**Steerable drive wheel unit for automated guided vehicles**

**Who needs it and why**
- Builders of guided vehicles that bid for public hospital and postal depot tenders.
- Those tenders ask for low vehicles, and for worn parts that the owner's own fitters can replace.

**What it does**
- One unit carries, drives and steers. It bolts under the vehicle.
- 400 units a year. A mid-priced product.

**Ratings**
- Load on the wheel: 500 kg. Wheel diameter: 125 mm.
- Traction servo power 750 W, steering servo power 100 W, from 48 V. The servo drives are in the vehicle.
- Peak wheel torque: 120 Nm. Top speed: 40 m/min, lightly loaded.
- Steering: at least 120° to each side at 90°/s, also under full load with the vehicle standing.

**Fit**
- Floor to mounting face: 170 mm.
- Chassis screws: twelve M6 on a 134 mm circle and six M6 on a 186 mm circle.
- Everything that turns with the wheel stays within 220 mm of the steering axis.
- Ground clearance: at least 12 mm.
- The leads pass through an opening on the steering axis.
- Mass: at most 22 kg.
- Some customers add an angle encoder: 39 mm bore, four countersunk M4 screws on a 54 mm circle.

**Use and service**
- Dry, level indoor floors with dust; tyre grip up to 0.6.
- 20,000 km before the drive needs overhaul. The tyre may wear out sooner.
- A worn wheel is changed with the unit still in the vehicle.
- After a power cut or an overrun, the controller must find straight ahead without anyone pushing the wheel.

**Design reasoning**

**What the floor does to the unit**

The wheel carries 500 × 9.81 = 4.9 kN. With a grip of 0.6, the floor can also push it sideways with 2.9 kN. That force acts 170 mm below the mounting face, so the chassis joint sees 2,943 × 0.17 = 500 Nm of tilt.

Turning the loaded wheel on the spot scrubs its 60 mm width. The torque is about 0.6 × 4,905 × 0.06 / 4 = 44 Nm, plus a few newton metres of bearing and seal friction.

**Where the traction drive can go**

An 80-frame servo of 750 W is 124 mm long. Upright over a 125 mm wheel it would end at 249 mm, far above the mounting face. So it lies on the wheel's axis, beside the wheel.

From its flange at 72 mm it ends at 196 mm, and its end corners sweep 200 mm. The limit allows that end to reach √(220² − 40²) = 216 mm. That leaves 20 mm, too little for a two-stage gearbox between motor and wheel. The reducer therefore goes inside the wheel.

**Two planetary stages in a 105 mm hub**

- The first stage has a fixed ring: 1 + 72/12 = 7:1.
- The second has fixed planet pins and a ring that turns the hub: 72/12 = 6:1, reversed.
- Together they give 42:1. The motor's 2.39 Nm becomes 100 Nm before losses. With the drive limited to 26 A against 20 A rated, the wheel gets 2.39 × 1.3 × 42 × 0.94 = 123 Nm.

The second sun is the most heavily loaded gear. I estimate 1,040 MPa on its flanks at 100 Nm, before load factors. Suns and planets are therefore case-hardened 16MnCr5, and the second stage is 24 mm wide against 10 mm for the first. The ring gears are 42CrMo4, used as sold so that they stay round. The turning one is 0.04 mm oversize in the hub and keyed, so the drive doesn't depend on the press fit alone.

**Holding the wheel at both ends**

A wheel held from one side would leave the other open for service. But the weight at 62 mm and the side force 118 mm below the plate would prise one 20 mm support with 304 + 347 = 651 Nm. On a 10 mm lever that is 65 kN, or 16 kN on each of four M6 screws, which is too much.

Two supports 124 mm apart turn the same side force into a push and pull of at most 2.8 kN. The weight presses each support up with 2.45 kN, which leaves a net pull of 0.4 kN. If the joints to the base plate are stiff, that pair shrinks and each support bends under half the side force instead: 1.5 kN × 55.5 mm = 83 Nm, or about 2 kN on each of the motor side's four M6 screws.

Two 6815 bearings run inside the hub, 19 and 25 mm from the wheel's middle. The nearer carries 4.9 × 25/44 = 2.8 kN. With a rating of about 12 kN, its life is (12/2.8)³ = 79 million turns, or 31,000 km. In a hard corner it sees about 7 kN, half its static rating.

The hub stands 8 mm out of the tread to house the far seal. At the 105 mm of the tread's seat, that rim would be only 10 mm above the floor, so outside the tread the hub is turned down to 98 mm. That leaves (125 − 98) / 2 = 13.5 mm. With a TPU whose modulus is at least 50 MPa, the tread gives about 1.4 mm under load: the floor then cuts some 985 mm³ off its crowned shape, and 985 × 50 / 10 = 4.9 kN. So 12.1 mm remain. The rim's wall is still 1.5 mm, enough for a pressed-in seal.

**Steering in 45 mm of height**

Only 45 mm remain between the wheel and the mounting face. A kingpin with two bearings would need that height and would block the leads. I use one four-point ball row on a 138 mm circle: 40 balls of 8 mm, with the centre open. The side force tilts it with 2,943 × 0.15 = 440 Nm, and I estimate about 1 kN on the busiest ball. The ring stands almost directly over the two supports, so the base plate between them bends little.

The balls go in through a hole closed by a soft, relieved plug. They pass it unloaded.

The ring's outside carries 105 teeth. A 30-tooth pinion walks round it. An inline gearbox and motor can't hang under the pinion: the seat is 124 mm above the floor and the motor alone is 98 mm long. A bought right-angle gearbox of 50:1 lays the motor flat, parallel to the wheel's axis.

- Rated torque: 0.32 × 50 × 3.5 × 0.9 = 50 Nm.
- Peak, at the gearbox's 24 Nm: 24 × 3.5 × 0.97 = 81 Nm.
- Speed: 3,000 / 175 = 17 rpm, or 103°/s.

**Leads, stops and finding straight ahead**

A slip ring would allow endless steering, but it would have to pass 20 A and encoder signals, and nobody asks for endless turning. Six leads run under the base plate in clips, and are tied to a post on the steering axis inside a 41 mm sleeve. The vehicle's leads take the twist. At 180° a metre, 135° needs 750 mm of free lead above the plugs.

The controller stops at ±135°. An 8 mm pin in a groove under the top plate stops the unit at ±145°.

Two inductive switches stand 1 mm under the toothed ring. One reads a recess that begins at straight ahead and covers every left turn, so its state tells which way leads back. The other reads a recess beyond both ends of the range.

**Materials and processes for 400 a year**

- Base plate and supports: 6061, milled from plate. In steel, their roughly 1,000 cm³ would add 5 kg and break the mass limit. Most of their faces need machining anyway, so casting tools would save little.
- Top plate, sleeve, pinion and hub: C45, turned. The pinion's teeth are hobbed and induction-hardened.
- Slewing rings and axle halves: 42CrMo4, hardened and ground where balls or seals run.
- Tread: TPU, 10 mm thick at the crown, moulded onto the hub. Three grooves key it sideways, and a knurl and primer hold it round the hub.
- Motors, gearbox, the wheel's and reducer's bearings, seals and switches are bought, with standard faces.

**Assembly and the wheel change**

The slewing ring, the wheel and the gear groups are built separately. The axle halves close on the wheel from both sides and are joined by three M6 screws. The first stage goes in from the motor's side, followed by the motor support, the base plate and the far support. Motors, slewing ring, pinion and top plate come last.

For a wheel change, the vehicle is jacked up and the far support comes off: six M5 screws and two M8 bolts from below. The three M6 screws free the outer axle with its planets. The wheel then slides out under a 64 mm channel in the base plate.

**Check against the brief**

- Load of 500 kg: met by calculation for the wheel bearings (7 of 14 kN static) and supports (83 Nm on 106 × 20 mm is 12 MPa, against some 95 in fatigue). The ball track's pressure is to be worked out; the base plate's stiffness and the tread's heating and creep to be tested.
- 170 mm height (unloaded), 125 mm wheel, both screw circles: met. Chassis screws may enter 8 mm at most, because the toothed ring lies directly under the outer circle.
- Swept radius: met, 200 mm. Ground clearance: not shown even with a new tread, as its modulus is assumed: 12.1 mm under load at the hub's rim; the supports stand 1.5 mm higher. Tread wear comes off this figure. Missed with a worn tread: 12.1 − 12 leaves only 0.1 mm for wear and creep. The hub and its seals must be changed to end inside the tread's width. The supports then leave 13.6 − 12 = 1.6 mm, and the wheel must be changed before wear and creep use that up.
- Mass: met, about 19 kg.
- 48 V, 750 W and 100 W: met.
- Wheel torque of 120 Nm, for short periods: not shown. The 123 Nm assume 94% efficiency; if a test gives under 92%, the 26 A limit must rise.
- 40 m/min: not shown. It needs 4,280 rpm from a motor rated at 3,000, which gives 28 m/min. The motor's maker must confirm that speed at 48 V, or a faster winding is needed.
- Steering: angle and speed met, ±135° and 103°/s. Standing turns under full load are to be tested: they use nearly all of the rated 50 Nm, and the 81 Nm peak is the reserve.
- Leads through the steering axis: met, given 750 mm of free lead.
- Encoder option: met by a lug with the asked bore and screws.
- Finding straight ahead: met by the home switch.
- Wheel change in the vehicle: met.
- 20,000 km: met by the wheel bearings in straight running only, with 31,000 km. At the 7 kN of hard corners they last 2,000 km, so the buyer must give the share of cornering; above about 4% they need a higher rating. The gears are to be tested, the second sun first.
- Dust: the ball row and the reducer are sealed, but the steering teeth are open and need cleaning. To be tested.
- Mid price: not costed; quotes are needed first.

Neither motor has a brake, to keep the motors short. A vehicle that parks on a slope needs a brake of its own, and even on a level floor one that loses power on the move rolls on and can hit someone. The data sheet and the fitting instructions must therefore allow the unit only in vehicles whose other wheels have a brake that closes when the power fails and stops the loaded vehicle. Whether the buyers' vehicles have one is still to be asked. On the traction motor it would add 30 mm or more, and only 20 mm are free there.

design.py (build123d, millimetres) builds the pieces and their assembly, and ends with product, the parts list, where each made piece names the folder of its shop programs. Its other words: bodies: what moves as one, the first standing still; joins: how the copies of a body hold; joints: a tree, each at 0 in the pose drawn; couples: gears, screws, belts and cables; cables: drawn only; order: each copy with the way it comes from, and how far; show: about six seconds of the product at work; stands: false if it is held, hung or bolted down; mounted: what a wall, door or bench holds; part_of: the larger machine; carries: the load of its use; yearly: how many are made in a year; spec: the ratings, loads, sizes and flows of such a product; drives: what moves each axis; tolerances: datums, sizes and fits that matter, by piece. Part 1 of 3:

FILE: design.py
"""AGV steering drive wheel unit: 125 mm wheel, 500 kg, 750 W traction servo, 100 W steering servo."""

from collections import namedtuple
from math import acos, atan, cos, degrees, dist, pi, radians, sin, sqrt, tan

from build123d import *


# A turned shape: its outside and its bore as (diameter, from, to) steps along z, and the chamfer on its edges.
Turned = namedtuple("Turned", "outside inside edge")
Gear = namedtuple("Gear", "module teeth shift backlash")
Bearing = namedtuple("Bearing", "bore outside width")
Thread = namedtuple("Thread", "d pitch core clear head seat")  # tap drill, clearance hole, cap head, counterbore

# ---------------------------------------------------------------- standards and fits
M2_5 = Thread(2.5, 0.45, 2.05, 2.9, 4.5, 5)
M3 = Thread(3, 0.5, 2.5, 3.4, 5.5, 6.5)
M4 = Thread(4, 0.7, 3.3, 4.5, 7, 8)
M5 = Thread(5, 0.8, 4.2, 5.5, 8.5, 10)
M6 = Thread(6, 1, 5, 6.6, 10, 11)
M8 = Thread(8, 1.25, 6.8, 9, 13, 14)
M8_FINE = Thread(8, 1, 7, 9, 13, 14)
SUNK_HEAD = 2.24  # ISO 10642 head, in thread diameters
PRESSURE_ANGLE = 20
SLIP = 0.04  # off the shaft of a pilot
PRESS = 0.03  # onto the shaft of a press fit
HEAVY_PRESS = 0.04  # onto an overhung pin, so that its seat doesn't gape as the load reverses
LIGHT_PRESS = 0.015  # onto a part that a spline drives, so that it doesn't swell the bearing seat beside it
LOCATE = 0.01  # off a shaft that slides in without shake: H7/h6
SEAT_PRESS = 0.03  # off a bore that grips a bearing: N7
JOURNAL_PRESS, JOURNAL_SLIP = 0.01, 0.02  # onto a turning journal, k5; off a standing one, g6
THIN_JOURNAL_PRESS = 0.005  # onto the journal of a thin bearing with little load
LEAD_IN = 0.5
MOUTH = 0.3  # chamfer of tapped and reamed holes
KEY, KEY_SEAT, KEYWAY = 5, 3, 2.3  # DIN 6885 key 5 x 5: its depth in shaft and hub
O_CORD, O_DEPTH, O_WIDTH = 1.5, 1.15, 2.2

# ---------------------------------------------------------------- main sizes
HEIGHT = 170
WHEEL_D, WHEEL_W = 125, 60
AXLE_Z = WHEEL_D / 2
STEER_RANGE, STEER_STOP = 135, 145  # the controller's range, and the hard stop behind it
PAYLOAD_KG = 500

# ---------------------------------------------------------------- top plate and sleeve (z = 0 at the mounting face)
PLATE_D, PLATE_T, PLATE_TURN = 205, 8, 32
PLATE_PILOT_D, PLATE_PILOT_H = 146, 1.5
PLATE_SCREW_R, PLATE_SCREWS, PLATE_SCREW_L = 80, 6, 16
CHASSIS_CIRCLES = [(67, 12), (93, 6)]  # radius and number of the M6 holes; the chassis screws go in 8 at most
CHASSIS_M8 = [(80, 200), (77, 277.5), (81, 99.5)]  # radius, angle
PLATE_DOWEL_AT, PLATE_DOWEL_DEPTH, PLATE_DOWEL_HOLE = (88, 30), 5, 6.2  # the pilot centres, the dowel only clocks
DOWEL_D, DOWEL_L = 6, 12
SLEEVE_D, SLEEVE_BORE, SLEEVE_L = 56, 41, 20
SLEEVE_COLLAR_D, SLEEVE_COLLAR_H, SLEEVE_MOUTH = 59, 3, 2  # the lower mouth is flared for the leads
PLATE_UNDER = -PLATE_T - PLATE_PILOT_H
TOP_PLATE = Turned([(PLATE_PILOT_D - SLIP, PLATE_UNDER, -PLATE_T), (PLATE_D, -PLATE_T, 0)], [(SLEEVE_D, PLATE_UNDER, 0)], LEAD_IN)
SLEEVE = Turned([(SLEEVE_D, -SLEEVE_L, PLATE_UNDER - SLEEVE_COLLAR_H), (SLEEVE_COLLAR_D, PLATE_UNDER - SLEEVE_COLLAR_H, PLATE_UNDER),
                 (SLEEVE_D + 2 * PRESS, PLATE_UNDER, 0)], [(SLEEVE_BORE, -SLEEVE_L, 0)], LEAD_IN)

# ---------------------------------------------------------------- slewing ring (z = 0 at the balls)
RING_GEAR = Gear(2, 105, 0, 0.08)
PINION_GEAR = Gear(2, 30, 0, 0.08)
GEAR_FACE = 20
BALL_Z = 149.5
BALL_D, BALL_R, BALLS = 8, 69, 40
SPACER_D, SPACER_T = 7, 2.7  # its cups are left flat
TRACK_R, TRACK_PLAY, RACE_GAP = 4.2, 0.01, 1  # gothic arch, four-point contact
OUTER_LOW, OUTER_HIGH = -10.5, HEIGHT - PLATE_T - BALL_Z
OUTER_BOSS_D, OUTER_BORE = 196, 2 * (BALL_R + RACE_GAP)
OUTER_THREAD_DEPTH = 10
INNER_LOW, INNER_HIGH = -14.5, 10
INNER_D, INNER_BORE = 2 * (BALL_R - RACE_GAP), 90
INNER_SCREW_R, INNER_SCREW_L, INNER_SEAT_DEPTH = 55, 30, 8.5
INNER_SCREW_ANGLES = (47, 67.5, 112.5, 157.5)  # to each side of +x, clear of the wheel's way out
INNER_DOWEL_AT, NIPPLE_AT = (INNER_SCREW_R, 225), (INNER_SCREW_R, 135)
# The steering stop: a hardened pin in the inner ring runs in a groove under the top plate
STOP_AT, STOP_PIN_D, STOP_PIN_L, STOP_PIN_DEPTH = (INNER_SCREW_R, 180), 8, 16, 11
STOP_HOLE_D = STOP_PIN_D - 0.02  # ground tight for the bought pin
STOP_GROOVE_W, STOP_GROOVE_DEPTH = 9, 5
STOP_GROOVE_HALF = STEER_STOP - degrees((STOP_GROOVE_W - STOP_PIN_D) / 2 / STOP_AT[0])
GREASE_D, GREASE_DEPTH, GREASE_RING_BORE, NIPPLE_THREAD_DEPTH = 2.5, 16.5, 6, 8
LOADING_D, PLUG_RELIEF, PLUG_PIN_D, PLUG_PIN_L = 9, 0.15, 4, 20
SEAL_Z, SEAL_GROOVE_W, SEAL_GROOVE_DEPTH = 7.3, 2.15, 2
SEAL_LIP_T, SEAL_SQUEEZE = 0.8, 0.2
HOME_AT, LIMIT_AT = (94, 250), (81, 65)  # the inductive switches under the ring: radius, angle
FLAG_W, FLAG_DEPTH, FLAG_MARGIN = 10, 4, 5  # the recesses that they read, with their floors out of the switches' reach
# Arcs as (radius, start, sweep). The home recess begins at straight ahead and covers all left turns, so that its switch
# tells which way leads home; the limit recess lies beyond both ends of the range.
HOME_FLAG = (HOME_AT[0], HOME_AT[1] - PLATE_TURN + degrees(FLAG_W / 2 / HOME_AT[0]), STEER_STOP)
LIMIT_FLAG = (LIMIT_AT[0], LIMIT_AT[1] - PLATE_TURN + STEER_RANGE + FLAG_MARGIN, 360 - 2 * (STEER_RANGE + FLAG_MARGIN))
STOP_GROOVE = (STOP_AT[0], STOP_AT[1] - PLATE_TURN - STOP_GROOVE_HALF, 2 * STOP_GROOVE_HALF)


def tip_d(gear):
    return gear.module * (gear.teeth + 2 + 2 * gear.shift)


def centres(a, b):
    return a.module * (a.teeth + b.teeth) / 2


def polar(radius, angle):
    return radius * cos(radians(angle)), radius * sin(radians(angle))


def circle_of(radius, count, start=0):
    return [polar(radius, start + 360 * k / count) for k in range(count)]


OUTER_RING = Turned([(tip_d(RING_GEAR), OUTER_LOW, OUTER_LOW + GEAR_FACE), (OUTER_BOSS_D, OUTER_LOW + GEAR_FACE, OUTER_HIGH)],
                    [(OUTER_BORE, OUTER_LOW, OUTER_HIGH - 2), (PLATE_PILOT_D, OUTER_HIGH - 2, OUTER_HIGH)], LEAD_IN)
INNER_RING = Turned([(INNER_D - SLIP, INNER_LOW, INNER_HIGH)], [(INNER_BORE, INNER_LOW, INNER_HIGH)], LEAD_IN)
PLATE_SCREW_XY = circle_of(PLATE_SCREW_R, PLATE_SCREWS)
INNER_SCREW_XY = [polar(INNER_SCREW_R, side * angle) for side in (1, -1) for angle in INNER_SCREW_ANGLES]
INNER_SCREWS = len(INNER_SCREW_XY)

# ---------------------------------------------------------------- steering pinion, gearbox and motor
PINION_ANGLE, PINION_Z, PINION_KEYWAY = 232.5, 138, 280
PINION_XY = polar(centres(RING_GEAR, PINION_GEAR), PINION_ANGLE)
PINION_BORE, PINION_KEY_L = 13, 18
# The pinion slides on by hand. Two set screws in a hub under its teeth hold it, one on the key and one on the shaft
PINION_HUB_D, PINION_HUB_L, PINION_SET_Z, PINION_SET_L = 30, 8, -2.5, 6
PINION_SETS = [(PINION_BORE / 2 - KEY_SEAT + KEY, 0), ((PINION_BORE - LOCATE) / 2, -90)]  # where each tip bears: radius, angle
PINION = Turned([(PINION_HUB_D, -PINION_HUB_L, 0), (tip_d(PINION_GEAR), 0, GEAR_FACE)], [(PINION_BORE, -PINION_HUB_L, GEAR_FACE)], LEAD_IN)
GEARBOX_RATIO = 50
GEARBOX_W, GEARBOX_ROUND_D, GEARBOX_FLANGE_D, GEARBOX_FLUTE_D = 44, 50, 57, 8.5
GEARBOX_PILOT_D, GEARBOX_PILOT_H, GEARBOX_SCREW_R = 35, 5, 25  # 42-frame output face
GEARBOX_FLANGE_T, GEARBOX_SEAM, GEARBOX_BODY_L, GEARBOX_ROOM_D = 4, 8, 42, 34  # z = 0 at the flange, down
GEARBOX_SHOULDER_D, GEARBOX_SHAFT_L = 17, 28
ELBOW_AXIS, ELBOW_BEVEL = -58, 16  # the input axis, and how far from it the corner is cut off
ADAPTER_NECK_D, ADAPTER_D, ADAPTER_CONE, ADAPTER_FACE, ADAPTER_PLUG_X, ADAPTER_PLUG_D = 46, 56, (29, 34), 46, 35, 9
BEVEL_D, BEVEL_W, ADAPTER_THREAD_DEPTH = 26, 5, 9
INPUT_HUB_D, INPUT_HUB_Z, HUB_SCREW_SEAT, HUB_SCREW_L = 22, (5, 17), (3, 7, 11), 10  # the clamp on the motor's shaft

# A servo, z = 0 at its flange and its body toward -z: frame, pilot, shaft, screw circle, the ends of flange, frame,
# end shield and cover, the stator's outside and bore, and its two bearings.
Servo = namedtuple("Servo", "w pilot_d pilot_h shaft_d shaft_l screw_r flange frame shield length stator_d rotor_d front rear")
STEER = Servo(42, 30, 2.5, 8, 25, 23, 6, 71, 79, 98, 34, 18, Bearing(8, 22, 7), Bearing(6, 15, 5))  # 40-frame servo face
TRACTION = Servo(80, 70, 3, 19, 35, 45, 9, 74, 83, 124, 72, 42, Bearing(20, 47, 14), Bearing(15, 32, 9))  # 80-frame servo face
AIR_GAP, STATOR_SLOTS, SEAM = 0.5, 12, 0.4
ENCODER_GAP, BOARD_T = 4, 1.6
STEER_FLUTE, STEER_CORNER = 8.5, 2.5
STEER_BOX, STEER_BOX_Z = (18, 7, 12), -63  # the power lead's outlet on the frame: across, high, long
STEER_BOX_FOOT, STEER_BOX_X, STEER_FRONT_SEAM = (32, 2, 16), 3, 8.5
GROMMET_D, GROMMET_L = 9, 2
STEER_OUTLET = (STEER_BOX_X, STEER.w / 2 + 4, STEER_BOX_Z + STEER_BOX[2] / 2 + GROMMET_L + 1)
STEER_CAP_H, STEER_CAP_SCREWS = 2, 9.5
FLUTE, FLUTE_R, FLUTE_EDGE_R, FLANGE_CORNER_R = 13.5, 7, 2.5, 6
COVER_SCREW_XY, COVER_NOTCH = (35.5, 21.5), (9, 10, 5.5)
CAP_W, CAP_L, CAP_Z, CAP_WALL_H, CAP_H, CAP_BEVEL = 38, 31, -104, 7, 13, 8
CAP_SCREWS, CAP_SEAT_H, CAP_LEAD_X, CAP_LEAD_H, CAP_GASKET = (30, 21), 5, 6, 6.5, 1
MOTOR_SCREW_L, STEER_SCREW_L, SHORT_SCREW_L = 20, 12, 8

# ---------------------------------------------------------------- base plate (z = 0 at its top)
BASE_Z, BASE_T, BASE_D = 137, 19, 228
BASE_RECESS = BASE_Z - BALL_Z - INNER_LOW  # pilot of the inner ring
LUG_XY, LUG_D, LUG_BORE, LUG_T, LUG_RELIEF_D, LUG_BLEND_R = (-102, 89), 67, 39, 9, 74, 10
LUG_HOLE_R, LUG_SUNK_D = 27, 10
NOTCH_X, NOTCH_W, NOTCH_R, CORNER_R, POCKET_R = -105, 42, 3.5, 5, 6.5
SEAT_X, SEAT_Y, SEAT_TOP, SEAT_UNDER, SEAT_RECESS_D = (-106, -50), (-130, -70), -4, -13, 94
SEAT_RELIEF_X, SEAT_RELIEF_Y = (-120, -47), (-145, -80)
CEILING, CHANNEL_END = -9, -70  # roof of the cable channel and of the tread's pocket
TREAD_POCKET, WAY_OUT_W = (68, 74), 64  # the pocket is open toward the far side, where the wheel comes off
WINDOW_L, WINDOW_W, WINDOW_R, WINDOW_EDGE, WINDOW_ANGLES = 34, 28, 41, 1, (90, 180, 270)  # cable ways beside the tread
CLIP_W, CLIP_T, CLIP_TAB, CLIP_THREAD_DEPTH = 10, 1.2, 7, 8  # clips under the plate keep the leads off the tread
Clip = namedtuple("Clip", "d x y z angle")  # its loop, where that hangs, and the way from there to its screw
CLIPS = MOTOR_CLIP, HOME_CLIP, LIMIT_CLIP, TRACTION_CLIP = (Clip(12, -3, -68, -BASE_T, 180), Clip(3.5, 10, -66, -BASE_T, 0), Clip(3.5, 0, 66, -BASE_T, 180),
                                                            Clip(15, -80, 0, CEILING, 90))
*CLIP_SCREW_XY, TRACTION_CLIP_SCREW_XY = [(clip.x + x, clip.y + y) for clip in CLIPS for x, y in [polar(clip.d / 2 + CLIP_TAB, clip.angle)]]
LEAD_POST_AF, LEAD_POST_L, LEAD_POST_THREAD_L = 7, 35, 6  # the post on the steering axis that the leads are tied to
GEARBOX_Z = BASE_Z + SEAT_UNDER
GEARBOX_SHOULDER = PINION_Z - PINION_HUB_L - GEARBOX_Z
PINION_KEY_Z = (GEARBOX_SHOULDER + GEARBOX_SHAFT_L) / 2
GEARBOX_SCREW_XY = [(PINION_XY[0] + x, PINION_XY[1] + y) for x, y in circle_of(GEARBOX_SCREW_R, 4, 45)]
LUG_HOLE_XY = [(LUG_XY[0] + x, LUG_XY[1] + y) for x, y in circle_of(LUG_HOLE_R, 4)]

# ---------------------------------------------------------------- wheel supports (z along the axle, y up from it)
SUPPORT_IN, SUPPORT_T, SUPPORT_W, SUPPORT_CORNER_R = 52, 20, 140, 35
SUPPORT_TOP, SUPPORT_BOTTOM = BASE_Z - BASE_T - AXLE_Z, 15 - AXLE_Z
SUPPORT_MID, MOTOR_FACE = SUPPORT_IN + SUPPORT_T / 2, -SUPPORT_IN - SUPPORT_T
SUPPORT_SCREW_X, SUPPORT_DOWEL_X = (-56, -42, 42, 56), (-28, 28)
SUPPORT_DOWEL_HOLE = 6.03  # the base plate slides onto the two dowels
SUPPORT_SCREW_L, SUPPORT_SEAT_DEPTH, SUPPORT_THREAD_DEPTH = 25, 7, 15
SUPPORT_NOTCH_W, SUPPORT_NOTCH_H, FAR_RECESS = 34, 12, 4
AXLE_SCREW_R, AXLE_SCREWS, AXLE_SEAT_DEPTH, AXLE_SCREW_L = 43, 6, 8, (30, 20)
# The motor support is doweled. The far one settles on the axle and the base plate, and is bolted from below. For a wheel change
# it comes off, then the outer axle with its planets, and the wheel slides out sideways with the unit in the vehicle
FAR_BOLT_X, FAR_BOLT_GRIP, FAR_BOLT_L, FAR_PLAY = (-57, 57), 25, 40, 0.15
AXLE_DOWEL_D, AXLE_DOWEL_PASS, AXLE_DOWEL_L, AXLE_DOWEL_DEPTH = 5, 5.1, 24, 6
AXLE_SCREW_XY, AXLE_DOWEL_XY = circle_of(AXLE_SCREW_R, AXLE_SCREWS), polar(AXLE_SCREW_R, 150)
SUPPORT_SCREW_XY, SUPPORT_DOWEL_XY = ([(-SUPPORT_MID, y) for y in row] for row in (SUPPORT_SCREW_X, SUPPORT_DOWEL_X))
FAR_BOLT_XY = [(SUPPORT_MID, y) for y in FAR_BOLT_X]

# ---------------------------------------------------------------- wheel and reducer (z along the axle, 0 at the wheel's middle)
SUN_1, PLANET_1, ANNULUS_1 = Gear(0.8, 12, 0.3, 0.04), Gear(0.8, 30, -0.3, 0.04), Gear(0.8, 72, -0.3, -0.04)
# The second sun's flanks bear 1,040 MPa at 100 N m. They are hobbed with 0.01 of lead relief toward the carrier, against wind-up
SUN_2, PLANET_2, ANNULUS_2 = Gear(1, 12, 0.4, 0.04), Gear(1, 30, -0.4, 0.04), Gear(1, 72, -0.4, -0.04)
PLANETS, ANNULUS_ADDENDUM = 3, 0.75
STAGE_1, STAGE_2, END_PLAY = (-28, -18), (-5, 19), 0.2
WHEEL_BEARING, INPUT_BEARING, CARRIER_BEARING = Bearing(75, 95, 10), Bearing(25, 37, 7), Bearing(17, 26, 5)  # 6815, 6805, 6803
CAGE_1, CAGE_2 = Bearing(8, 11, 10), Bearing(12, 18, 12)  # needle cages K 8x11x10 and K 12x18x12, two of these in each planet
CAGE_2_Z = (STAGE_2[0], STAGE_2[0] + CAGE_2.width)
WASHER_1, WASHER_2 = Bearing(8, 14, 0.5), Bearing(12, 26, 1)
LIP_SEAL = Bearing(80, 95, 8)  # DIN 3760 AS, with a dust lip
HUB_D, HUB_LAND, HUB_LIP_D, TREAD_EDGE_R, TREAD_CROWN = 105, (-14, 20), 86, 3, 1  # the land lies between the wheel bearings
HUB_RIM_D = 98  # outside the tread: 13.5 above the floor, less the 1.4 that the tread gives under load
BOND_GROOVE_Z, BOND_GROOVE_W, BOND_GROOVE_DEPTH = (-9, 0, 9), 5, 1.5  # they key the tread sideways, and a knurl keys it round the hub
ANNULUS_2_D, ANNULUS_2_Z, ANNULUS_KEY_L = 90, (STAGE_2[0] - 0.5, STAGE_2[1] + 0.5), 22
# The wheel's ring gear is held endways by its fit, and backs the hub at the keyway. It swells the far bearing's seat
RING_PRESS, SEAT_SWELL = 0.04, 0.01
FLANGE_D, PILOT_H = 95, 3
COVER_FACE, ANNULUS_FACE, AXLE_FACE = -SUPPORT_IN, -46, -41
INNER_FLANGE_END, OUTER_FLANGE_START = -33, 42
ANNULUS_1_D, COVER_SPIGOT_D, COVER_END = 66, 60, -38
WALL = (-12, STAGE_2[0] - WASHER_2.width)  # the inner axle's end wall
OUTER_WALL = (STAGE_2[1] + WASHER_2.width, 33)
BEARING_OUT = (HUB_LAND[0] - WHEEL_BEARING.width, HUB_LAND[1] + WHEEL_BEARING.width)
HUB_Z = (BEARING_OUT[0] - LIP_SEAL.width, BEARING_OUT[1] + LIP_SEAL.width)
POST_D, POST_R, POST_BLANK_D, TIE_SCREW_L = 14, 26.5, 68, 45
POST_XY = circle_of(POST_R, PLANETS, 180 / PLANETS)
PIN_1_XY, PIN_2_XY = circle_of(centres(SUN_1, PLANET_1), PLANETS), circle_of(centres(SUN_2, PLANET_2), PLANETS)
PIN_1_HEAD, PIN_1_TANG, PIN_2_TANG = (13, 1.5), 7, 10
CARRIER_D, CARRIER_Z, CARRIER_SHOULDER_D = 48, (STAGE_1[1] + WASHER_1.width, -12.5), 19.5
CARRIER_RELIEF_D = 15  # the sun is gripped in the carrier's disc only, and stands free inside the journal
INPUT_BEARING_Z, INPUT_END, INPUT_SHOULDER, INPUT_NOSE = -47, -68, (28.5, -34), (18, -29)
INPUT_BORE_END = MOTOR_FACE + TRACTION.shaft_l + 0.5
SLIT_W, SLIT_L = 1, 15
COLLAR, COLLAR_SCREW_Y, COLLAR_SCREW_L, COLLAR_SEAT = Bearing(25, 45, 12), 17.5, 16, 7
COLLAR_MID = INPUT_END + COLLAR.width / 2
ACCESS_AT, ACCESS_DEPTH, ACCESS_THREAD_DEPTH, ACCESS_PLUG_L = (SUPPORT_W / 2, COLLAR_SCREW_Y, COLLAR_MID + SUPPORT_IN), 44, 10, 8
# The input bearing's two rings lie in one plane, so they are flat-wire snap rings, which have no lugs and pass each other by 3 mm.
SHAFT_CLIP, SHAFT_GROOVE_W = Bearing(24.3, 27.3, 1.2), 1.3  # SW 25, section 1.5 x 1.2
BORE_CLIP, BORE_GROOVE_W = Bearing(33.6, 38.2, 1.5), 1.6  # SB 37, section 2.3 x 1.5
SUN_1_Z, SUN_2_Z = (INPUT_BORE_END + 0.5, STAGE_1[1]), (CARRIER_Z[0], STAGE_2[1] + 0.5)
SUN_PIP = (4, SUN_1_Z[1], SUN_2_Z[0] - END_PLAY)  # on the first sun's end: it takes the carrier's end float
SPLINE_1_D, SPLINE_2_D = 9.2, 11.5


def annulus_bore(gear):
    return gear.module * (gear.teeth + 2 * gear.shift - 2 * ANNULUS_ADDENDUM)


HUB = Turned([(HUB_RIM_D, *HUB_Z)],
             [(WHEEL_BEARING.outside - SEAT_PRESS, HUB_Z[0], HUB_LAND[0]), (HUB_LIP_D, HUB_LAND[0], ANNULUS_2_Z[0]),
              (ANNULUS_2_D, ANNULUS_2_Z[0], HUB_LAND[1]), (WHEEL_BEARING.outside - SEAT_PRESS - SEAT_SWELL, HUB_LAND[1], HUB_Z[1])], LEAD_IN)
WHEEL_RING = Turned([(ANNULUS_2_D + RING_PRESS, *ANNULUS_2_Z)], [(annulus_bore(ANNULUS_2), *ANNULUS_2_Z)], LEAD_IN)
FIXED_RING = Turned([(FLANGE_D, ANNULUS_FACE, AXLE_FACE), (ANNULUS_1_D - LOCATE, AXLE_FACE, STAGE_1[1])],
                    [(COVER_SPIGOT_D + 2 * O_WIDTH, ANNULUS_FACE, ANNULUS_FACE + O_DEPTH), (COVER_SPIGOT_D, ANNULUS_FACE + O_DEPTH, STAGE_1[0] - 1),
                     (annulus_bore(ANNULUS_1), STAGE_1[0] - 1, STAGE_1[1])], MOUTH)
INNER_AXLE = Turned([(FLANGE_D, AXLE_FACE, INNER_FLANGE_END), (LIP_SEAL.bore, INNER_FLANGE_END, BEARING_OUT[0]), (WHEEL_BEARING.bore - JOURNAL_SLIP, BEARING_OUT[0], WALL[1])],
                    [(ANNULUS_1_D + 2 * O_WIDTH, AXLE_FACE, AXLE_FACE + O_DEPTH), (ANNULUS_1_D, AXLE_FACE + O_DEPTH, WALL[0]),
                     (CARRIER_BEARING.outside, WALL[0], WALL[0] + CARRIER_BEARING.width), (24, WALL[0] + CARRIER_BEARING.width, WALL[1])], LEAD_IN)
OUTER_AXLE = Turned([(POST_BLANK_D, WALL[1], OUTER_WALL[0]), (WHEEL_BEARING.bore - JOURNAL_SLIP, OUTER_WALL[0], BEARING_OUT[1]), (LIP_SEAL.bore, BEARING_OUT[1], OUTER_FLANGE_START),
                     (FLANGE_D, OUTER_FLANGE_START, SUPPORT_IN), (TRACTION.pilot_d - FAR_PLAY, SUPPORT_IN, SUPPORT_IN + PILOT_H)],
                    [(0, WALL[1], OUTER_WALL[1]), (64, OUTER_WALL[1], SUPPORT_IN + PILOT_H)], LEAD_IN)
INPUT_COVER = Turned([(TRACTION.pilot_d - SLIP, COVER_FACE - PILOT_H, COVER_FACE), (FLANGE_D, COVER_FACE, ANNULUS_FACE), (COVER_SPIGOT_D - LOCATE, ANNULUS_FACE, COVER_END)],
                     [(INPUT_BEARING.outside, COVER_FACE - PILOT_H, INPUT_BEARING_Z + INPUT_BEARING.width), (33, INPUT_BEARING_Z + INPUT_BEARING.width, COVER_END)], LEAD_IN)
INPUT_SHAFT = Turned([(INPUT_BEARING.bore + JOURNAL_PRESS, INPUT_END, INPUT_BEARING_Z + INPUT_BEARING.width), (INPUT_SHOULDER[0], INPUT_BEARING_Z + INPUT_BEARING.width, INPUT_SHOULDER[1]),
                      (INPUT_NOSE[0], INPUT_SHOULDER[1], INPUT_NOSE[1])],
                     [(TRACTION.shaft_d, INPUT_END, INPUT_BORE_END), (SPLINE_1_D, INPUT_BORE_END, INPUT_NOSE[1])], MOUTH)
CARRIER = Turned([(CARRIER_D, *CARRIER_Z), (CARRIER_SHOULDER_D, CARRIER_Z[1], WALL[0]), (CARRIER_BEARING.bore + THIN_JOURNAL_PRESS, WALL[0], WALL[1] - 1)],
                 [(SPLINE_2_D, *CARRIER_Z), (CARRIER_RELIEF_D, CARRIER_Z[1], WALL[1] - 1)], MOUTH)
FIRST_SUN, SECOND_SUN = Turned([(tip_d(SUN_1), *SUN_1_Z), SUN_PIP], [], MOUTH), Turned([(tip_d(SUN_2), *SUN_2_Z)], [], MOUTH)
FIRST_PLANET = Turned([(tip_d(PLANET_1), *STAGE_1)], [(CAGE_1.outside, *STAGE_1)], MOUTH)
SECOND_PLANET = Turned([(tip_d(PLANET_2), STAGE_2[0] + END_PLAY / 2, STAGE_2[1] - END_PLAY / 2)], [(CAGE_2.outside, STAGE_2[0] + END_PLAY / 2, STAGE_2[1] - END_PLAY / 2)], MOUTH)
FIRST_PIN = Turned([(PIN_1_HEAD[0], STAGE_1[0] - END_PLAY - PIN_1_HEAD[1], STAGE_1[0] - END_PLAY), (CAGE_1.bore, STAGE_1[0] - END_PLAY, CARRIER_Z[0]),
                    (PIN_1_TANG + HEAVY_PRESS, *CARRIER_Z)], [], MOUTH)
# Each second pin is pressed into the outer axle and located in the inner like a dowel, so that both ends bear.
SECOND_PIN = Turned([(PIN_2_TANG - LOCATE, *WALL), (CAGE_2.bore, WALL[1], OUTER_WALL[0]), (CAGE_2.bore + PRESS, *OUTER_WALL)], [], MOUTH)

# ---------------------------------------------------------------- switches, plugs and ties
SWITCH_GAP, SWITCH_L, SWITCH_NUT = 1, 32, (13, 4)
TIE_W, TIE_T, TIE_HEAD = 4.8, 1.2, (8, 6, 7)
LATCH_PLUG, LATCH_WAIST, LATCH_NOSE = (21, 12, 40), (16, 9, 22), (10, 6.5, 11)
LATCH_RIB_Z, LATCH_CHEEK = (26, 30), (2, 5, 5)  # grooves across the shell's sides; the cheeks beside its nose
POWER_PLUG, STEER_PLUG, D_SUB = (20, 14, 28), (14, 14, 20), (31, 15, 36)
POWER_CORE_D, STEER_CORE_D, STRIPPED_L = 3, 2.2, 13
SHRINK_T, TRACTION_SHRINK_L, STEER_SHRINK_L = 0.6, 12, 20


# ================================================================ sketches and features that several pieces use
def contour(shape):
    """The half section of a turned shape as (radius, z) corners, up the outside and down the bore, with its edges chamfered."""
    inside = shape.inside or [(0, shape.outside[0][1], shape.outside[-1][2])]
    sharp = [(d / 2, z) for d, *ends in shape.outside for z in ends] + [(d / 2, z) for d, *ends in inside for z in ends][::-1]
    corners = []
    for before, here, after in zip(sharp[-1:] + sharp, sharp, sharp[1:] + sharp[:1]):
        convex = (here[0] - before[0]) * (after[1] - here[1]) > (here[1] - before[1]) * (after[0] - here[0])
        size = min(shape.edge, 0.3 * dist(before, here), 0.3 * dist(here, after))
        if convex and here[0] > 0 and size > 0.1:
            corners += [tuple(h + (o - h) * size / dist(here, other) for h, o in zip(here, other)) for other in (before, after)]
        else:
            corners.append(here)
    return corners


def half_section(shape):
    with BuildSketch(Plane.XZ) as section:
        Polygon(*contour(shape), align=None)
    return section.sketch


def flank(gear, low, high):
    """(radius, half angle) up one involute flank, three points to an arc; under the base circle it runs radially."""
    alpha = radians(PRESSURE_ANGLE)
    base = gear.module * gear.teeth / 2 * cos(alpha)
    at_base = (pi / 2 + 2 * gear.shift * tan(alpha) - gear.backlash / gear.module) / gear.teeth + tan(alpha) - alpha
    first, last = (tan(acos(min(base / r, 1))) for r in (low, high))
    steps = 2 if gear.teeth > 60 else 4
    rolls = [first + (last - first) * (k / steps) ** 0.8 for k in range(steps + 1)]
    return [(base * sqrt(1 + roll**2), degrees(at_base - roll + atan(roll))) for roll in rolls]


def toothed(gear, low, high, start=0):
    """A disc with involute teeth from radius low to high; the first tooth points along the angle start."""
    side = flank(gear, low, high)
    foot, tip = side[0][1], side[-1][1]
    with BuildSketch() as tooth:
        with BuildLine():
            for way in (-1, 1):
                for k in range(0, len(side) - 1, 2):
                    ThreePointArc(*[polar(r, way * half) for r, half in side[k:k + 3]])
                Line(polar(low - gear.module, way * foot), polar(side[0][0], way * foot))
            ThreePointArc(polar(high, -tip), polar(high, 0), polar(high, tip))
            Line(polar(low - gear.module, -foot), polar(low - gear.module, foot))
        make_face()
    with BuildSketch() as disc:
        Circle(low)
        with PolarLocations(0, gear.teeth, start):
            add(tooth.sketch)
    return disc.sketch


def hobbed(gear):
    return toothed(gear, tip_d(gear) / 2 - 2.25 * gear.module, tip_d(gear) / 2 + 0.05)


def annulus_form(gear):
    """The broach of a ring gear, as the arguments of toothed()."""
    return gear, annulus_bore(gear) / 2 - 0.05, tip_d(gear) / 2 + 0.25 * gear.module, 180 / gear.teeth


def spline_form(sun, bore, press):
    """The broach of a socket for a sun's own teeth, which are a press fit on tips and flanks, as the arguments of toothed()."""
    return sun._replace(backlash=sun.backlash + press), bore / 2 - 0.05, tip_d(sun) / 2 - press, 0


FIRST_SOCKET, SECOND_SOCKET = spline_form(SUN_1, SPLINE_1_D, PRESS), spline_form(SUN_2, SPLINE_2_D, LIGHT_PRESS)


def track_arc(way):
    """The centre of the upper arc of a gothic track, as (radius, z); way is 1 in the outer ring and -1 in the inner."""
    offset = (TRACK_R - BALL_D / 2 - TRACK_PLAY) / sqrt(2)
    return BALL_R - way * offset, -offset


def track(way):
    radius, z = track_arc(way)
    with BuildSketch(Plane.XZ) as arch:
        with Locations((radius, z)):
            Circle(TRACK_R)
        with Locations((radius, -z)):
            Circle(TRACK_R, mode=Mode.INTERSECT)
    return arch.sketch


def band(inside_d, outside_d, z, width):
    """The section of a ring or groove from z upward."""
    with BuildSketch(Plane.XZ) as section:
        with Locations((inside_d / 2, z)):
            Rectangle((outside_d - inside_d) / 2, width, align=(Align.MIN, Align.MIN))
    return section.sketch


def arc_slot(arc, width):
    """A round-ended slot along an arc (radius, start, sweep) about the origin."""
    with BuildSketch() as slot:
        with BuildLine(mode=Mode.PRIVATE) as middle:
            CenterArc((0, 0), *arc)
        SlotArc(middle.edge(), width)
    return slot.sketch


def radial(radius, angle, z):
    """A place whose z points away from the axis."""
    return Rot(Z=angle) * Location((radius, 0, z), (0, 90, 0))


def from_above(z, places):
    return Locations(*[(x, y, z) for x, y in places])


def from_below(z, places):
    return Locations(*[Location((x, y, z), (180, 0, 0)) for x, y in places])


def eased(d, depth=None):
    """A reamed or tapped hole with a chamfered mouth."""
    CounterSinkHole(d / 2, d / 2 + MOUTH, depth, 90)


def tapped(thread, depth):
    """A blind thread, drilled three pitches deeper."""
    eased(thread.d, depth)
    Hole(thread.core / 2, depth + 3 * thread.pitch)


def recess(d, depth):
    """A flat-bottomed seat under z = 0 with a lead-in."""
    with BuildPart() as seat:
        Cylinder(d / 2, depth, align=HANGING)
        Cone(d / 2, d / 2 + LEAD_IN, LEAD_IN, align=HANGING)
    return seat.part


def cap_head(thread):
    """The head of a socket screw, standing on the present place."""
    Cylinder(thread.head / 2, thread.d, align=UPRIGHT)
    with Locations((0, 0, thread.d)):
        add(socket(thread.d), mode=Mode.SUBTRACT)


def socket(d):
    with BuildPart() as key:
        with BuildSketch():
            RegularPolygon(0.39 * d, 6, major_radius=False)
        extrude(amount=-0.55 * d)
    return key.part


UPRIGHT, HANGING = (Align.CENTER, Align.CENTER, Align.MIN), (Align.CENTER, Align.CENTER, Align.MAX)
THROUGH = 200
BELOW = Pos(Z=-THROUGH / 2)


# ================================================================ the fixed link
def make_top_plate():
    with BuildPart() as plate:
        revolve(half_section(TOP_PLATE), Axis.Z)
        with Locations(*PLATE_SCREW_XY):
            CounterSinkHole(M6.clear / 2, SUNK_HEAD * M6.d / 2, counter_sink_angle=90)
        for radius, count in CHASSIS_CIRCLES:
            with PolarLocations(radius, count):
                eased(M6.d)
        with Locations(*[polar(*place) for place in CHASSIS_M8]):
            eased(M8.d)
        with from_below(-PLATE_T, [polar(*PLATE_DOWEL_AT)]):
            eased(PLATE_DOWEL_HOLE, PLATE_DOWEL_DEPTH)
        extrude(Pos(Z=PLATE_UNDER) * arc_slot(STOP_GROOVE, STOP_GROOVE_W), STOP_GROOVE_DEPTH, dir=(0, 0, 1), mode=Mode.SUBTRACT)
    return plate.part


def make_sleeve():
    with BuildPart() as sleeve:
        revolve(half_section(SLEEVE), Axis.Z)
        with Locations((0, 0, -SLEEVE_L)):
            Cone(SLEEVE_BORE / 2 + SLEEVE_MOUTH, SLEEVE_BORE / 2, SLEEVE_MOUTH, align=UPRIGHT, mode=Mode.SUBTRACT)
    return sleeve.part


def make_outer_ring():
    with BuildPart() as ring:
        revolve(half_section(OUTER_RING), Axis.Z)
        revolve(track(1), Axis.Z, mode=Mode.SUBTRACT)
        for z in (-SEAL_Z, SEAL_Z):
            revolve(band(INNER_D, OUTER_BORE + 2 * SEAL_GROOVE_DEPTH, z - SEAL_GROOVE_W / 2, SEAL_GROOVE_W), Axis.Z, mode=Mode.SUBTRACT)
        with from_above(OUTER_HIGH, PLATE_SCREW_XY):
            tapped(M6, OUTER_THREAD_DEPTH)
        with from_above(OUTER_HIGH, [polar(*PLATE_DOWEL_AT)]):
            eased(DOWEL_D, DOWEL_L - PLATE_DOWEL_DEPTH + 1)
        for flag in (HOME_FLAG, LIMIT_FLAG):
            extrude(Pos(Z=OUTER_LOW) * arc_slot(flag, FLAG_W), FLAG_DEPTH, dir=(0, 0, 1), mode=Mode.SUBTRACT)
        extrude(BELOW * hobbed(RING_GEAR), THROUGH, mode=Mode.INTERSECT)
    return ring.part


def make_ring_seal():
    """A nitrile strip with its foot in the outer ring and its lip on the inner."""
    foot, bore, lip = OUTER_BORE / 2 + SEAL_GROOVE_DEPTH, OUTER_BORE / 2, INNER_D / 2 - SEAL_SQUEEZE
    half = SEAL_GROOVE_W / 2
    with BuildPart() as seal:
        with BuildSketch(Plane.XZ):
            Polygon((foot, -half), (foot, half), (bore, half), (lip, half), (lip, half - SEAL_LIP_T), (bore, -half), align=None)
        revolve(axis=Axis.Z)
    return seal.part


# ================================================================ the steering link
def make_inner_ring():
    with BuildPart() as ring:
        revolve(half_section(INNER_RING), Axis.Z)
        revolve(track(-1), Axis.Z, mode=Mode.SUBTRACT)
        with from_above(INNER_HIGH, INNER_SCREW_XY):
            CounterBoreHole(M8.clear / 2, M8.seat / 2, INNER_SEAT_DEPTH)
        with from_below(INNER_LOW, [polar(*INNER_DOWEL_AT)]):
            eased(DOWEL_D, DOWEL_L / 2 + 1)
        with from_above(INNER_HIGH, [polar(*STOP_AT)]):
            eased(STOP_HOLE_D, STOP_PIN_DEPTH)
        # Grease comes up through the base plate and goes out to the track.
        with from_below(INNER_LOW, [polar(*NIPPLE_AT)]):
            Hole(M6.core / 2, GREASE_DEPTH)
        with BuildSketch(Plane.YZ.rotated((0, 0, NIPPLE_AT[1]))) as way:
            Circle(GREASE_D / 2)
        extrude(way.sketch.moved(Pos(*polar(*NIPPLE_AT))), BALL_R - NIPPLE_AT[0], mode=Mode.SUBTRACT)
    with BuildPart() as loaded:
        add(ring.part)
        with BuildSketch(Plane.YZ):
            Circle(LOADING_D / 2)
        extrude(amount=BALL_R, mode=Mode.SUBTRACT)
        with Locations((INNER_SCREW_R, 0, INNER_HIGH)):
            eased(PLUG_PIN_D)
    return loaded.part


def make_loading_plug():
    """It closes the hole through which the balls go in. This is the track's soft spot: it is relieved, and the balls pass it unloaded."""
    with BuildPart() as plug:
        with BuildSketch(Plane.YZ.offset(INNER_BORE / 2)):
            Circle((LOADING_D - SLIP) / 2)
        extrude(amount=(INNER_D - INNER_BORE) / 2 - RACE_GAP)
        chamfer(plug.faces().sort_by(Axis.X)[0].edges(), MOUTH)
        Torus(BALL_R - PLUG_RELIEF, BALL_D / 2, mode=Mode.SUBTRACT)
        with Locations((INNER_SCREW_R, 0)):
            Hole(PLUG_PIN_D / 2)
    return plug.part


def between(xs, ys, radius):
    """A rounded rectangle between two x and two y."""
    with BuildSketch() as area:
        with Locations((sum(xs) / 2, sum(ys) / 2)):
            RectangleRounded(xs[1] - xs[0], ys[1] - ys[0], radius)
    return area.sketch


def on_circle(sketch, diameter, centre=(0, 0)):
    """The corners of a sketch that lie on a circle."""
    return sketch.vertices().filter_by(lambda v: abs(dist((v.X, v.Y), centre) - diameter / 2) < 1e-3)


def base_outline():
    with BuildSketch() as outline:
        Circle(BASE_D / 2)
        with Locations(LUG_XY):
            Circle(LUG_D / 2)
        fillet(on_circle(outline, LUG_D, LUG_XY).filter_by(lambda v: v.X < LUG_XY[0] + LUG_D / 2 - 1e-3), LUG_BLEND_R)
        add(between(SEAT_X, SEAT_Y, CORNER_R))
        fillet(on_circle(outline, BASE_D).filter_by(lambda v: v.Y < SEAT_Y[1] + 1), CORNER_R)
        add(between((-BASE_D, NOTCH_X), (-NOTCH_W / 2, NOTCH_W / 2), NOTCH_R), mode=Mode.SUBTRACT)
        fillet(on_circle(outline, BASE_D).filter_by(lambda v: v.X < 0 and abs(v.Y) < NOTCH_W / 2 + 1), CORNER_R / 2)
    return outline.sketch


def base_top():
    """The plate's top face: its outline less the recess in which the pinion turns."""
    with BuildSketch() as top:
        add(base_outline())
        with Locations(PINION_XY):
            Circle(SEAT_RECESS_D / 2, mode=Mode.SUBTRACT)
        fillet(on_circle(top, SEAT_RECESS_D, PINION_XY).filter_by(lambda v: v.center().length > BASE_D / 2 - 1), CORNER_R)
    return top.sketch


def base_windows():
    with BuildSketch() as windows:
        with Locations(*[Location(polar(WINDOW_R, angle), angle) for angle in WINDOW_ANGLES]):
            RectangleRounded(WINDOW_L, WINDOW_W, POCKET_R)
    return windows.sketch


def base_pockets():
    """What is cut from below up to the ceiling: the tread's room and its way out, the cable channel and the lug's relief."""
    with BuildSketch() as pockets:
        RectangleRounded(*TREAD_POCKET, POCKET_R)
        add(between((0, BASE_D / 2 + POCKET_R), (-WAY_OUT_W / 2, WAY_OUT_W / 2), POCKET_R))
        add(between((-BASE_D / 2 - NOTCH_W / 2, CHANNEL_END), (-NOTCH_W / 2, NOTCH_W / 2), POCKET_R))
        add(between((NOTCH_X, 0), (-WINDOW_W / 2, WINDOW_W / 2), POCKET_R))
        with Locations(LUG_XY):
            Circle(LUG_RELIEF_D / 2)
    return pockets.sketch


def make_base_plate():
    with BuildPart() as base:
        extrude(Pos(Z=SEAT_TOP) * base_outline(), BASE_T + SEAT_TOP, dir=(0, 0, -1))
        extrude(base_top(), -SEAT_TOP, dir=(0, 0, -1))
        add(recess(INNER_D, BASE_RECESS), mode=Mode.SUBTRACT)
        extrude(base_pockets().moved(Pos(Z=CEILING)), -BASE_T, mode=Mode.SUBTRACT)
        extrude(between(SEAT_RELIEF_X, SEAT_RELIEF_Y, POCKET_R).moved(Pos(Z=SEAT_UNDER)), -BASE_T, mode=Mode.SUBTRACT)
        extrude(base_windows(), -BASE_T, mode=Mode.SUBTRACT)
        extrude(base_windows().moved(Pos(Z=-BASE_RECESS - WINDOW_EDGE)), WINDOW_EDGE, taper=-45, mode=Mode.SUBTRACT)
        with from_below(-BASE_T, CLIP_SCREW_XY):
            tapped(M4, CLIP_THREAD_DEPTH)
        with from_below(CEILING, [TRACTION_CLIP_SCREW_XY]):
            eased(M4.d)
        with Locations((0, 0, -BASE_RECESS)):
            eased(M4.d)
        # Gearbox seat
        with from_below(SEAT_UNDER, [PINION_XY]):
            CounterSinkHole(GEARBOX_PILOT_D / 2, GEARBOX_PILOT_D / 2 + LEAD_IN, counter_sink_angle=90)
        with from_below(SEAT_UNDER, GEARBOX_SCREW_XY):
            eased(M4.d)
        # Lug for an angle encoder
        with Locations(LUG_XY):
            CounterSinkHole(LUG_BORE / 2, LUG_BORE / 2 + LEAD_IN, counter_sink_angle=90)
        with Locations(*LUG_HOLE_XY):
            CounterSinkHole(M4.clear / 2, LUG_SUNK_D / 2, counter_sink_angle=90)
        # Slewing ring
        with from_above(-BASE_RECESS, INNER_SCREW_XY):
            eased(M8.d)
        with from_above(-BASE_RECESS, [polar(*INNER_DOWEL_AT)]):
            eased(DOWEL_D, DOWEL_L / 2)
        with from_above(-BASE_RECESS, [polar(*NIPPLE_AT)]):
            CounterBoreHole(M6.core / 2, GREASE_RING_BORE / 2 + O_CORD, O_DEPTH)
        with from_below(-BASE_T, [polar(*NIPPLE_AT)]):
            eased(M6.d, NIPPLE_THREAD_DEPTH)
        with Locations(polar(*HOME_AT), polar(*LIMIT_AT)):
            eased(M8_FINE.d)
        # Wheel supports
        with Locations(*SUPPORT_SCREW_XY):
            CounterBoreHole(M6.clear / 2, M6.seat / 2, SUPPORT_SEAT_DEPTH)
        with from_below(-BASE_T, SUPPORT_DOWEL_XY):
            eased(SUPPORT_DOWEL_HOLE, DOWEL_L / 2 + 1)
        with from_below(-BASE_T, FAR_BOLT_XY):
            eased(M8.d)
    return base.part


def support_outline(notched):
    with BuildSketch() as outline:
        with Locations((0, SUPPORT_BOTTOM)):
            Rectangle(SUPPORT_W, SUPPORT_TOP - SUPPORT_BOTTOM, align=(Align.CENTER, Align.MIN))
        fillet(outline.vertices().group_by(Axis.Y)[0], SUPPORT_CORNER_R)
        if notched:
            with Locations((0, SUPPORT_TOP)):
                RectangleRounded(SUPPORT_NOTCH_W, 2 * SUPPORT_NOTCH_H, POCKET_R, mode=Mode.SUBTRACT)
    return outline.sketch


def support(side):
    """What both supports share; side is -1 at the motor and 1 opposite. The inner face is z = 0."""
    inner, outer = (from_above, from_below)[::-side]
    with BuildPart() as plate:
        extrude(support_outline(side < 0), side * SUPPORT_T, dir=(0, 0, 1))
        with outer(side * SUPPORT_T, AXLE_SCREW_XY):
            CounterBoreHole(M5.clear / 2, M5.seat / 2, AXLE_SEAT_DEPTH)
        with inner(0, [(0, 0)]):
            add(recess(TRACTION.pilot_d, FAR_RECESS), mode=Mode.SUBTRACT)
    return plate.part


def make_motor_support():
    with BuildPart() as plate:
        add(support(-1))
        with from_above(0, [AXLE_DOWEL_XY]):
            eased(AXLE_DOWEL_D, AXLE_DOWEL_DEPTH)
        with Locations(*[Location((x, SUPPORT_TOP, -SUPPORT_T / 2), (-90, 0, 0)) for x in SUPPORT_SCREW_X]):
            tapped(M6, SUPPORT_THREAD_DEPTH)
        with Locations(*[Location((x, SUPPORT_TOP, -SUPPORT_T / 2), (-90, 0, 0)) for x in SUPPORT_DOWEL_X]):
            eased(DOWEL_D, DOWEL_L / 2)
        with from_below(-SUPPORT_T, [(0, 0)]):
            CounterSinkHole(TRACTION.pilot_d / 2, TRACTION.pilot_d / 2 + LEAD_IN, counter_sink_angle=90)
        with from_below(-SUPPORT_T, circle_of(TRACTION.screw_r, 4, 45)):
            eased(M5.d)
        # The key reaches the clamp collar's screw from the side
        with Locations(Location(ACCESS_AT, (0, 90, 0))):
            eased(M8.d, ACCESS_THREAD_DEPTH)
            Hole(M8.core / 2, ACCESS_DEPTH)
    return plate.part


def make_far_support():
    with BuildPart() as plate:
        add(support(1))
        with Locations(*[Location((x, SUPPORT_BOTTOM, SUPPORT_T / 2), (90, 0, 0)) for x in FAR_BOLT_X]):
            CounterBoreHole(M8.clear / 2, M8.seat / 2, SUPPORT_TOP - SUPPORT_BOTTOM - FAR_BOLT_GRIP)
    return plate.part


def make_pinion():
    with BuildPart() as pinion:
        revolve(half_section(PINION), Axis.Z)
        extrude(BELOW * hobbed(PINION_GEAR), THROUGH, mode=Mode.INTERSECT)
        Box(PINION_BORE / 2 + KEYWAY, KEY, THROUGH, align=(Align.MIN, Align.CENTER, Align.CENTER), mode=Mode.SUBTRACT)
        with Locations(*[radial(0, angle, PINION_SET_Z) for _, angle in PINION_SETS]):
            Cylinder(M4.d / 2, PINION_HUB_D, align=UPRIGHT, mode=Mode.SUBTRACT)
    return pinion.part


# ================================================================ wheel and reducer
def bond_grooves():
    with BuildSketch(Plane.XZ) as grooves:
        with Locations(*[(HUB_D / 2, z) for z in BOND_GROOVE_Z]):
            Rectangle(BOND_GROOVE_DEPTH, BOND_GROOVE_W, align=(Align.MAX, Align.CENTER))
    return grooves.sketch


def make_tread():
    half, core, shoulder = WHEEL_W / 2, HUB_D / 2, WHEEL_D / 2 - TREAD_CROWN
    with BuildPart() as tread:
        with BuildSketch(Plane.XZ) as section:
            with BuildLine():
                ThreePointArc((shoulder, -half), (WHEEL_D / 2, 0), (shoulder, half))
                Polyline((shoulder, half), (core, half), (core, -half), (shoulder, -half))
            make_face()
            fillet(section.vertices().group_by(Axis.X)[-1], TREAD_EDGE_R)
        revolve(axis=Axis.Z)
        revolve(bond_grooves(), Axis.Z)
    return tread.part


def make_hub():
    with BuildPart() as hub:
        revolve(half_section(HUB), Axis.Z)
        revolve(band(HUB_RIM_D - 1, HUB_D, -WHEEL_W / 2, WHEEL_W), Axis.Z)  # the tread's seat
        revolve(bond_grooves(), Axis.Z, mode=Mode.SUBTRACT)
        Box(ANNULUS_2_D / 2 + KEYWAY, KEY, THROUGH, align=(Align.MIN, Align.CENTER, Align.CENTER), mode=Mode.SUBTRACT)
    return hub.part


def make_wheel_ring_gear():
    with BuildPart() as ring:
        revolve(half_section(WHEEL_RING), Axis.Z)
        extrude(BELOW * toothed(*annulus_form(ANNULUS_2)), THROUGH, mode=Mode.SUBTRACT)
        with BuildSketch(Plane.YZ.offset(ANNULUS_2_D / 2 - KEY_SEAT)):
            with Locations((0, sum(ANNULUS_2_Z) / 2)):
                SlotOverall(ANNULUS_KEY_L, KEY, rotation=90)
        extrude(amount=KEY, mode=Mode.SUBTRACT)
    return ring.part

def flange_holes(z, hole_d, dowel_d=None):
    """The six screws that join the reducer to a support, and on the motor's side a dowel."""
    with from_above(z, AXLE_SCREW_XY):
        Hole(hole_d / 2)
    if dowel_d:
        with from_above(z, [AXLE_DOWEL_XY]):
            Hole(dowel_d / 2)


def make_fixed_ring_gear():
    with BuildPart() as ring:
        revolve(half_section(FIXED_RING), Axis.Z)
        flange_holes(AXLE_FACE, M5.clear, AXLE_DOWEL_PASS)
        extrude(BELOW * toothed(*annulus_form(ANNULUS_1)), THROUGH, mode=Mode.SUBTRACT)
    return ring.part


def make_inner_axle():
    with BuildPart() as axle:
        revolve(half_section(INNER_AXLE), Axis.Z)
        flange_holes(INNER_FLANGE_END, M5.d, AXLE_DOWEL_D)
        with from_above(WALL[1], PIN_2_XY):
            eased(PIN_2_TANG)
        with from_above(WALL[1], POST_XY):
            eased(M6.d)
    return axle.part


def make_outer_axle():
    with BuildPart() as axle:
        revolve(half_section(OUTER_AXLE), Axis.Z)
        # Three posts stand between the planets and bear on the inner axle.
        with from_above(OUTER_WALL[0], [(0, 0)]):
            Cylinder(WHEEL_BEARING.bore / 2, OUTER_WALL[0] - WALL[1], align=HANGING, mode=Mode.SUBTRACT)
        with from_above(WALL[1], POST_XY):
            Cylinder(POST_D / 2, OUTER_WALL[0] - WALL[1], align=UPRIGHT)
            Hole(M6.clear / 2)
        with from_below(OUTER_WALL[0], PIN_2_XY):
            eased(CAGE_2.bore)
        flange_holes(SUPPORT_IN, M5.d)
    return axle.part


def make_input_cover():
    with BuildPart() as cover:
        revolve(half_section(INPUT_COVER), Axis.Z)
        revolve(band(BORE_CLIP.bore, BORE_CLIP.outside, INPUT_BEARING_Z - BORE_GROOVE_W, BORE_GROOVE_W), Axis.Z, mode=Mode.SUBTRACT)
        flange_holes(ANNULUS_FACE, M5.clear, AXLE_DOWEL_PASS)
    return cover.part


def make_input_shaft():
    with BuildPart() as shaft:
        revolve(half_section(INPUT_SHAFT), Axis.Z)
        revolve(band(SHAFT_CLIP.bore, SHAFT_CLIP.outside, INPUT_BEARING_Z - SHAFT_GROOVE_W, SHAFT_GROOVE_W), Axis.Z, mode=Mode.SUBTRACT)
        with from_above(INPUT_END, [(0, 0)]):
            Box(SLIT_W, COLLAR.outside, SLIT_L, align=UPRIGHT, mode=Mode.SUBTRACT)
        extrude(BELOW * toothed(*FIRST_SOCKET), THROUGH, mode=Mode.SUBTRACT)
    return shaft.part


def make_carrier():
    with BuildPart() as carrier:
        revolve(half_section(CARRIER), Axis.Z)
        with from_below(CARRIER_Z[0], PIN_1_XY):
            Hole(PIN_1_TANG / 2)
        extrude(BELOW * toothed(*SECOND_SOCKET), THROUGH, mode=Mode.SUBTRACT)
    return carrier.part


def spur_gear(blank, gear):
    with BuildPart() as wheel:
        revolve(half_section(blank), Axis.Z)
        extrude(BELOW * hobbed(gear), THROUGH, mode=Mode.INTERSECT)
    return wheel.part


def make_first_sun():
    return spur_gear(FIRST_SUN, SUN_1)


def make_second_sun():
    return spur_gear(SECOND_SUN, SUN_2)


def make_first_planet():
    return spur_gear(FIRST_PLANET, PLANET_1)


def make_second_planet():
    return spur_gear(SECOND_PLANET, PLANET_2)


def make_first_pin():
    with BuildPart() as pin:
        revolve(half_section(FIRST_PIN), Axis.Z)
    return pin.part


def make_second_pin():
    with BuildPart() as pin:
        revolve(half_section(SECOND_PIN), Axis.Z)
    return pin.part


# ================================================================ bought: standard parts
def make_cap_screw(thread, length):
    """ISO 4762"""
    with BuildPart() as screw:
        cap_head(thread)
        Cylinder(thread.d / 2, length, align=HANGING)
        chamfer(screw.faces().sort_by(Axis.Z)[0].edges() + screw.faces().sort_by(Axis.Z)[-1].outer_wire().edges(), thread.d / 10)
    return screw.part


def make_sunk_screw(thread, length):
    """ISO 10642"""
    rim = SUNK_HEAD * thread.d / 2
    with BuildPart() as screw:
        Cone(thread.d / 2, rim, rim - thread.d / 2, align=HANGING)
        Cylinder(thread.d / 2, length, align=HANGING)
        chamfer(screw.faces().sort_by(Axis.Z)[0].edges(), thread.d / 10)
        add(socket(thread.d - 1), mode=Mode.SUBTRACT)
    return screw.part


def make_set_screw(thread, length):
    """ISO 4026"""
    with BuildPart() as screw:
        Cylinder(thread.d / 2, length, align=HANGING)
        chamfer(screw.faces().sort_by(Axis.Z)[0].edges(), thread.d / 10)
        add(socket(0.64 * thread.d), mode=Mode.SUBTRACT)
    return screw.part


def make_dowel(d, length):
    """ISO 2338"""
    with BuildPart() as dowel:
        Cylinder(d / 2, length, align=UPRIGHT)
        chamfer(dowel.edges().filter_by(GeomType.CIRCLE), d / 10)
    return dowel.part


def make_key(length):
    """DIN 6885 A, lying along z with its seat at x = 0"""
    with BuildPart() as key:
        with BuildSketch(Plane.YZ):
            SlotOverall(length, KEY, rotation=90)
        extrude(amount=KEY)
    return key.part


def make_ring(size, edge=0.0):
    """A washer, needle cage or bearing, standing on z = 0"""
    with BuildPart() as ring:
        revolve(half_section(Turned([(size.outside, 0, size.width)], [(size.bore, 0, size.width)], edge)), Axis.Z)
    return ring.part


def make_needle_cage(size):
    """The needles and their cage as one sleeve, with their running play outside"""
    return make_ring(size._replace(outside=size.outside - SLIP))


def make_bearing(size):
    """Inner and outer ring; the balls and seals are drawn with the outer."""
    parting = size.bore + max(0.32 * (size.outside - size.bore), 3)
    return make_ring(size._replace(outside=parting), MOUTH), make_ring(size._replace(bore=parting + 0.5), MOUTH)


def make_circlip(size):
    with BuildPart() as clip:
        revolve(band(size.bore, size.outside, 0, size.width), Axis.Z, 330)
    return clip.part


def make_o_ring(bore):
    with BuildPart() as ring:
        Torus((bore + O_CORD) / 2, O_CORD / 2)
    return ring.part


def make_lip_seal():
    """Its open side, z = 0, faces the grease; the dust lip at its back just touches the land."""
    lip, case, back = LIP_SEAL.bore / 2 - SEAL_SQUEEZE, LIP_SEAL.outside / 2, LIP_SEAL.width
    with BuildPart() as seal:
        with BuildSketch(Plane.XZ):
            Polygon((case, 0), (case, back), (LIP_SEAL.bore / 2, back), (lip + 1, back - 2), (lip + 1, back / 2), (lip, 2), (lip + 1, 1), (lip + 2.5, 1),
                    (lip + 2.5, back - 2), (case - 2, back - 2), (case - 2, 0), align=None)
        revolve(axis=Axis.Z)
    return seal.part


def make_ball():
    with BuildPart() as ball:
        Sphere(BALL_D / 2)
    return ball.part


def make_ball_spacer():
    with BuildPart() as spacer:
        Cylinder(SPACER_D / 2, SPACER_T, rotation=(90, 0, 0))
    return spacer.part


def make_grease_nipple():
    """DIN 71412 C, M6: its head points along -y, and the gun reaches it between the tread and the motor support."""
    with BuildPart() as nipple:
        with BuildSketch(Plane.YZ):
            Polygon((0, 8), (0, 10.2), (-9.5, 10.2), (-11, 11.25), (-12, 11.25), (-14, 9.5), (-14, 8), align=None)
        revolve(axis=Axis((0, 0, 8), (0, 1, 0)))
        Box(9, 9, 12.5, align=UPRIGHT)
        Cylinder(M6.d / 2, 5.5, align=HANGING)
    return nipple.part


def make_cable_clip(d):
    """A nylon P-clip standing on z = 0, with its loop along y and its doubled tab toward +x."""
    with BuildPart() as clip:
        with BuildSketch(Plane.XZ):
            Rectangle(d / 2 + CLIP_TAB + CLIP_W / 2, 2 * CLIP_T, align=(Align.MIN, Align.MIN))
            with Locations((0, d / 2 + CLIP_T + 0.1)):
                Circle(d / 2 + CLIP_T)
                Circle(d / 2, mode=Mode.SUBTRACT)
        extrude(amount=CLIP_W / 2, both=True)
        with Locations((d / 2 + CLIP_TAB, 0)):
            Hole(M4.clear / 2)
    return clip.part
